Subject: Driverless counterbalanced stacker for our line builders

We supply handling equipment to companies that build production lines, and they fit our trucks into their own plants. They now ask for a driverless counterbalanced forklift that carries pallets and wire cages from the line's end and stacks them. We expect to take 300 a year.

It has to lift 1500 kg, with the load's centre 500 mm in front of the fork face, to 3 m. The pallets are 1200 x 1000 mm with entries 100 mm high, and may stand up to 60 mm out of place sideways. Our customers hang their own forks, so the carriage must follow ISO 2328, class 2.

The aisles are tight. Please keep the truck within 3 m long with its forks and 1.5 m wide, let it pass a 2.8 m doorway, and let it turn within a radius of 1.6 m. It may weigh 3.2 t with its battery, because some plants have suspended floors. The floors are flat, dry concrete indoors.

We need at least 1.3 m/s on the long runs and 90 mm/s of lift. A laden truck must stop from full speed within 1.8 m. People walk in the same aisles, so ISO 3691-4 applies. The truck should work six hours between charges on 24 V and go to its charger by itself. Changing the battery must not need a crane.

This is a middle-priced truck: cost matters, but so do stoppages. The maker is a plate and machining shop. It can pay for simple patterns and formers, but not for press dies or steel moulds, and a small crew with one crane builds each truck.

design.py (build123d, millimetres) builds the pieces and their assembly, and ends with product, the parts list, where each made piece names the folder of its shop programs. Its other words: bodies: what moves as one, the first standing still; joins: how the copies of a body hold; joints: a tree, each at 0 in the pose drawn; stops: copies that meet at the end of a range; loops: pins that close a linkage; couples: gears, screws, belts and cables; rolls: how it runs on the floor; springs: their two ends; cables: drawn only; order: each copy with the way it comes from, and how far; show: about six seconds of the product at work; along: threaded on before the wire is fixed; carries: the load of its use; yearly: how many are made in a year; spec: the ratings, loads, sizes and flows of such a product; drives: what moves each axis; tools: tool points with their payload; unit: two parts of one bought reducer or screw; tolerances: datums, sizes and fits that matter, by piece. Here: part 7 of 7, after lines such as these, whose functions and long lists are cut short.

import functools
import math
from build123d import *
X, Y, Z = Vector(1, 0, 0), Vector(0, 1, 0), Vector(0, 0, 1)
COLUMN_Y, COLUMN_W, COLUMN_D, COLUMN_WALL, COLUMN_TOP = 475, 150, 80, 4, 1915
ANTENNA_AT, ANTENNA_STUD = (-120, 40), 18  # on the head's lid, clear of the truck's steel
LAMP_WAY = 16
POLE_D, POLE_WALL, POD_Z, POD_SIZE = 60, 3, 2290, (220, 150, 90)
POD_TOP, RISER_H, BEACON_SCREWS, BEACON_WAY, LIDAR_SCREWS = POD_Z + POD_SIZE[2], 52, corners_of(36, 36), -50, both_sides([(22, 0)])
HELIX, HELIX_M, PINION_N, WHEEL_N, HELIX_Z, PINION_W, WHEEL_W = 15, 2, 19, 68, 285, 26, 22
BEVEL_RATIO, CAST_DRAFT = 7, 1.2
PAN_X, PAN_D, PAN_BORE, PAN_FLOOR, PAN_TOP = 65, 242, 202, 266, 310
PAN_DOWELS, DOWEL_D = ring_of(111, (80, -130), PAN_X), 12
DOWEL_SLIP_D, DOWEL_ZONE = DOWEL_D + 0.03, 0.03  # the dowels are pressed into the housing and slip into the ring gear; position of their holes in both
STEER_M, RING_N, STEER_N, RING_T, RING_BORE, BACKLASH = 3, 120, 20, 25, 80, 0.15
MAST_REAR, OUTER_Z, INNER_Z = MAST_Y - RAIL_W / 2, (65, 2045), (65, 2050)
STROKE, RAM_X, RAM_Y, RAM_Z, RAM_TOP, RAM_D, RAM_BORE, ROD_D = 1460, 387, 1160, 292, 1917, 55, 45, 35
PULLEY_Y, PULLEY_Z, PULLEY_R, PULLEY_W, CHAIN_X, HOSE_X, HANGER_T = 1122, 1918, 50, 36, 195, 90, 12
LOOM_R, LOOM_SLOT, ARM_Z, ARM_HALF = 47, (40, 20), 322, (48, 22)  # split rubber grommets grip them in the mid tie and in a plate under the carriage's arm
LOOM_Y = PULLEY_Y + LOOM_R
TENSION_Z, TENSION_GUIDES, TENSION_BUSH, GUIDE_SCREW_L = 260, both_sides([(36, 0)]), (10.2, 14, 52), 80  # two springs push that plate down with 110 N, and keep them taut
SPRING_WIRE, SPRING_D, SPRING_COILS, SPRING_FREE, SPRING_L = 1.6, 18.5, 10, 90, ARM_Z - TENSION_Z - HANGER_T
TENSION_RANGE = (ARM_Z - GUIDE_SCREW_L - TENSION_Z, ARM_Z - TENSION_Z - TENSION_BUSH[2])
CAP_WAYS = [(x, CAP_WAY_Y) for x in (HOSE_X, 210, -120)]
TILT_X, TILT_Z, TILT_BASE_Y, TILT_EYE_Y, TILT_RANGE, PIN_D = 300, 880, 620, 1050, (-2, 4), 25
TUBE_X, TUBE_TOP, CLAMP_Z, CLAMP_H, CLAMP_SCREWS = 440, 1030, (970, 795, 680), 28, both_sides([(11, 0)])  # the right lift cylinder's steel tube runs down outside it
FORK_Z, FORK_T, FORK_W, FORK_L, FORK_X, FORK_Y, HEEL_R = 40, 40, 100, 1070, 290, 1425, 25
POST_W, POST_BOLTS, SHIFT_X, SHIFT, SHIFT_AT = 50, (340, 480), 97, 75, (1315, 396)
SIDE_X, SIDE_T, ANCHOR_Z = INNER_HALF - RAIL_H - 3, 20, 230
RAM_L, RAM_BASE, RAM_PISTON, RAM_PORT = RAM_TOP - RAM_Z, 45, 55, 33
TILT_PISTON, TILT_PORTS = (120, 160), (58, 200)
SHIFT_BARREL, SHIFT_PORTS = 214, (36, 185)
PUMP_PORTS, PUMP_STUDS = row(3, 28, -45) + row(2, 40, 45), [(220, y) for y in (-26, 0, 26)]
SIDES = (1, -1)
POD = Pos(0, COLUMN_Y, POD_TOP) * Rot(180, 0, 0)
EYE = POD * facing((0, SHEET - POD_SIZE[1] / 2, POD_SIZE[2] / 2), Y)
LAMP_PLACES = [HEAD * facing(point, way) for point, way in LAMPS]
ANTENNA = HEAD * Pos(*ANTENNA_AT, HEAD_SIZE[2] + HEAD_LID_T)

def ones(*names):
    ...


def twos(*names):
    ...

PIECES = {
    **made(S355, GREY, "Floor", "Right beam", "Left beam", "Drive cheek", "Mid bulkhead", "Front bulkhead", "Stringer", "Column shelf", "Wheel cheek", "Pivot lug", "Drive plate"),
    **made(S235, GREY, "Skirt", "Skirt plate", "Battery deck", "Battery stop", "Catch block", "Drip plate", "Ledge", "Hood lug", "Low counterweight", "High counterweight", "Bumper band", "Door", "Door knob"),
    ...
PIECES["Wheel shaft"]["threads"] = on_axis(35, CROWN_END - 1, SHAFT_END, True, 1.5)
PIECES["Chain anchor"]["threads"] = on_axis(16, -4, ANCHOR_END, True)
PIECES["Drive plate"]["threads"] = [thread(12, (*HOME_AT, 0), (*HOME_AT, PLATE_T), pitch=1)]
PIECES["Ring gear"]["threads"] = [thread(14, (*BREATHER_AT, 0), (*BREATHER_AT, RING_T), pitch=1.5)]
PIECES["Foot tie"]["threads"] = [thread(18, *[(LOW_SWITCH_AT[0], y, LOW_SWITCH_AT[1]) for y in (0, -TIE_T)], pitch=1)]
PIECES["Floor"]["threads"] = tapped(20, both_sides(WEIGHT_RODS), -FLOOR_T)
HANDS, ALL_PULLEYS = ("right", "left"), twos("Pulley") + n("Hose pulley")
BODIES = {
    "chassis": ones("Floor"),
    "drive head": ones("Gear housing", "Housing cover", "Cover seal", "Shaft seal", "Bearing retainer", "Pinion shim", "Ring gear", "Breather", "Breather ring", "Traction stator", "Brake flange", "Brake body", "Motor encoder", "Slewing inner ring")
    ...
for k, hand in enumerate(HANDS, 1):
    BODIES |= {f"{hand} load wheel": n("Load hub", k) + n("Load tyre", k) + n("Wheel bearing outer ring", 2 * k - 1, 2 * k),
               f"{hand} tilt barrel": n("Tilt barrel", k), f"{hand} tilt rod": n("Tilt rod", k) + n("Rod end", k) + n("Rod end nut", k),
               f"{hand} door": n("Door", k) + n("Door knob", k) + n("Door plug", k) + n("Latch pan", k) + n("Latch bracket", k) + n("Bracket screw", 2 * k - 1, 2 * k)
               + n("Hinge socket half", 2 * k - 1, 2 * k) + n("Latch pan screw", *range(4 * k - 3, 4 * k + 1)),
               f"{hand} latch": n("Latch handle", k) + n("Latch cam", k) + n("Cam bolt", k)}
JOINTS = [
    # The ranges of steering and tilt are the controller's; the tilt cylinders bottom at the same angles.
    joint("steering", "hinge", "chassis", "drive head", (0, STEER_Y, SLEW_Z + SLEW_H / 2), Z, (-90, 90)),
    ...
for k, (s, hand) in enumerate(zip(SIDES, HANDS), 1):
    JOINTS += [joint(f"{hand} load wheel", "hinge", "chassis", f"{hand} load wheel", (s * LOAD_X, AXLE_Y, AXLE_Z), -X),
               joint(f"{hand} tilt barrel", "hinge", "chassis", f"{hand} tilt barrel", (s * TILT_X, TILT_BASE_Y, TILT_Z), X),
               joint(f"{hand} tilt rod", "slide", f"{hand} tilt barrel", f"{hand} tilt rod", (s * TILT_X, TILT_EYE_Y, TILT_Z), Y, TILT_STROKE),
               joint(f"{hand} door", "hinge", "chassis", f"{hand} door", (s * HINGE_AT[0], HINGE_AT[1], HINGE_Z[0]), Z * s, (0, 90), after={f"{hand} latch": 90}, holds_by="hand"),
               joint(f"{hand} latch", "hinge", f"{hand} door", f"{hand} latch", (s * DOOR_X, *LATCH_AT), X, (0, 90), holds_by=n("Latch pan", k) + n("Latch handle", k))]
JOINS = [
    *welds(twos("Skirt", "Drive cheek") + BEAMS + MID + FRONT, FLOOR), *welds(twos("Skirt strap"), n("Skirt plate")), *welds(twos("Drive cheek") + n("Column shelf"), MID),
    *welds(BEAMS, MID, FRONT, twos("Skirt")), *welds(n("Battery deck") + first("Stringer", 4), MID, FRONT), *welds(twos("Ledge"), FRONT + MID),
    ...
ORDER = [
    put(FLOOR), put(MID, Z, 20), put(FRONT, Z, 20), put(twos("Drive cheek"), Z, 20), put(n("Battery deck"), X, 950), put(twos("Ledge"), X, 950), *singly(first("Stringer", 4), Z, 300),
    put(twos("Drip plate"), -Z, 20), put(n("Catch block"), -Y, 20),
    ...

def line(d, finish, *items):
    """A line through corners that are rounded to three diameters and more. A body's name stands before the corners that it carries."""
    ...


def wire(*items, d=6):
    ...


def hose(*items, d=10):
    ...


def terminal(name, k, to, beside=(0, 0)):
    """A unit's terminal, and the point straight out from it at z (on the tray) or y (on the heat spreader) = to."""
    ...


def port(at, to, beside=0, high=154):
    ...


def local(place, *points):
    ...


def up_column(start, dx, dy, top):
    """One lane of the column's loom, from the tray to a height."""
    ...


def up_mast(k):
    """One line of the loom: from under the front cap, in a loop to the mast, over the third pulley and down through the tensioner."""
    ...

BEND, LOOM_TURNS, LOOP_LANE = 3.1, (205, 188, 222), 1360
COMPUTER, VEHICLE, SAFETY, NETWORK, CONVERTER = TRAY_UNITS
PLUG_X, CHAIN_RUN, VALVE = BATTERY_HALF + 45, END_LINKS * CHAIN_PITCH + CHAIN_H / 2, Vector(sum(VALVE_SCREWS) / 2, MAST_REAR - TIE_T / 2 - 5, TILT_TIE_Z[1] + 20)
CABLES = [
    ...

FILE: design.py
    wire(*up_column(terminal(VEHICLE, 4, 820), -5, 10, COLUMN_TOP + 40), *local(LAMP_PLACES[0], (0, -LAMP_WAY, -40), (0, -LAMP_WAY, 0)), d=4),

    *[wire(*local(LAMP_PLACES[a], (2, -LAMP_WAY, 0), (2, -LAMP_WAY, -24)), *local(LAMP_PLACES[b], (-2, -LAMP_WAY, -24), (-2, -LAMP_WAY, 0)), d=4) for a, b in ((2, 0), (1, 2))],
    wire(*up_column(terminal(NETWORK, 5, 790), 5, 10, COLUMN_TOP + 70), *local(ANTENNA, (0, 0, -55), (0, 0, -ANTENNA_STUD)), d=5),
    wire(*up_column(terminal(NETWORK, 2, 780), 13, -8, POD_Z + 20), *local(POD, (0, 0, 20), (0, 0, -RISER_H)), d=5),
    wire(*up_column(terminal(COMPUTER, 4, 816), -5, 0, POD_Z + POD_SIZE[2] / 2), *local(EYE, (0, 0, 38)), d=5),
    wire(*up_column(terminal(VEHICLE, 7, 827), -15, 10, POD_Z + 15), (-45, COLUMN_Y + 15, POD_Z + 72), *local(POD, (0, BEACON_WAY, 16), (0, BEACON_WAY, 0)), d=4),
    # Oil: lift through the flow limiter, tilt with both cylinders in parallel, side shift over the third pulley
    hose(*port(PUMP_PORTS[2], 880), (*CAP_WAYS[1], 905), (*CAP_WAYS[1], 1110), "outer mast", VALVE + (0, 0, 130), VALVE + (0, 0, 42), d=16),
    *[line(12, "zinc steel", "outer mast", VALVE + X * 42 * s, *[(x, MAST_REAR - CLAMP_H / 2, z) for x, z in (*run, (s * RAM_X, RAM_Z + RAM_PORT))], (s * RAM_X, RAM_Y - RAM_D / 2 + 13, RAM_Z + RAM_PORT))
      for s, run in ((1, [(270, VALVE.Z), (340, TUBE_TOP), (TUBE_X, TUBE_TOP), (TUBE_X, 470), (RAM_X, 400)]), (-1, [(-RAM_X, VALVE.Z)]))],
    *[hose(*port(PUMP_PORTS[k], 974 + 16 * k, -5.5 * s), f"{hand} tilt barrel", (s * TILT_X, TILT_BASE_Y + along, 974 + 16 * k), (s * TILT_X, TILT_BASE_Y + along, TILT_Z + 41))
      for k, along in enumerate(TILT_PORTS) for s, hand in zip(SIDES, HANDS)],
    *[hose(*port(PUMP_PORTS[3 + k], 850 - 20 * k), *up_mast(k), (10, y, LOOM_TURNS[k]), (x, y, SHIFT_AT[1]), (x, SHIFT_AT[0] - 39, SHIFT_AT[1]))
      for k, along in enumerate(SHIFT_PORTS) for x, y in [(SIDE_T - SIDE_X + along, PULLEY_Y + 92 + 22 * k)]],
]

product = {
    "name": "Driverless counterbalanced stacker, 1500 kg",
    "yearly": 300,
    "pieces": PIECES,
    "bodies": BODIES,
    "joins": JOINS,
    "joints": JOINTS,
    "loops": [{"between": [f"{hand} tilt rod", "outer mast"], "at": [s * TILT_X, TILT_EYE_Y, TILT_Z], "axis": [1, 0, 0]} for s, hand in zip(SIDES, HANDS)],
    "couples": [
        {"follows": "steering pinion", "drive": "steering", "ratio": -RING_N / STEER_N, "between": ones("Steering pinion", "Ring gear")},
        {"follows": "layshaft", "drive": "traction", "ratio": BEVEL_RATIO, "between": ones("Bevel pinion", "Crown wheel"), "unit": True},  # a lapped pair, sold without a housing
        {"follows": "traction rotor", "drive": "layshaft", "ratio": -WHEEL_N / PINION_N, "between": ones("Helical pinion", "Helical wheel")},
        {"follows": "carriage", "drive": "lift", "ratio": 1, "cable": True},
    ],
    "stops": [*[{"joint": "lift", "at": at, "between": ones("Lift rod", "Lift barrel")} for at in (0, STROKE)],
              *[{"joint": "side shift", "at": at, "between": ones("Shift rod", "Shift barrel")} for at in (-SHIFT, SHIFT)],
              *[{"joint": "hose tensioner", "at": at, "between": between} for at, between in zip(TENSION_RANGE, (ones("Tension plate", "Guide screw"), ones("Tension bush", "Hose arm")))]],
    "springs": [{"copy": f"Tension spring-{k}", "from": ["carriage", [HOSE_X + x, LOOM_Y, ARM_Z]], "to": ["hose tensioner", [HOSE_X + x, LOOM_Y, ARM_Z - SPRING_L]]} for k, (x, _) in enumerate(TENSION_GUIDES, 1)],
    "rolls": {"along": [0, 1, 0], "wheels": [["traction", "Drive tyre-1"], ["right load wheel", "Load tyre-1"], ["left load wheel", "Load tyre-2"]], "driven_by": "traction"},
    # Lift and tilt have two cylinders each, of which "by" names the right one, and their "brake" is a valve that holds the load
    "drives": [
        {"joint": "traction", "by": ones("Traction stator", "Traction rotor"), "rated": 230, "peak": 560, "speed": 690, "brake": True},
        {"joint": "steering", "by": ones("Steering motor", "Steering shaft"), "rated": 250, "peak": 500, "speed": 55},
        {"joint": "lift", "by": ones("Lift barrel", "Lift rod"), "rated": 48000, "peak": 54000, "speed": 50, "brake": True},
        {"joint": "tilt", "by": ones("Tilt barrel", "Tilt rod"), "rated": 26000, "peak": 30000, "speed": 2, "brake": True},
        {"joint": "side shift", "by": ones("Shift barrel", "Shift rod"), "rated": 21000, "peak": 23800, "speed": 30},
    ],
    "tools": [{"on": "Fork-1", "at": [0, FORK_Y + FORK_T + 500, FORK_Z + FORK_T], "payload_kg": 1500}],
    "carries": [{"on": twos("Fork"), "newtons": 14700}],
    "tolerances": {name: {"features": [{"at": [x, y, z], "d": d, "size": "H7", "position": DOWEL_ZONE} for x, y in PAN_DOWELS]}
                   for name, d, z in (("Gear housing", DOWEL_D, PAN_TOP - DOWEL_D / 2), ("Ring gear", DOWEL_SLIP_D, RING_T / 2))},
    "cables": CABLES,
    "order": ORDER,
    "show": [{"move": {"steering": 60}, "seconds": 0.6}, {"move": {"steering": 0}, "seconds": 0.6}, {"move": {"traction": 300, "side shift": 60}, "seconds": 1.2},
             {"move": {"lift": 100, "tilt": 3, "side shift": 0}, "seconds": 0.8}, {"move": {"lift": 1400, "tilt": 0}, "seconds": 2}, {"move": {"lift": 0, "traction": 0}, "seconds": 1.8}],
    "spec": {"grams": 2700000, "volts": 24, "run_hours": 6, "size": [None, 2650, None]},
}
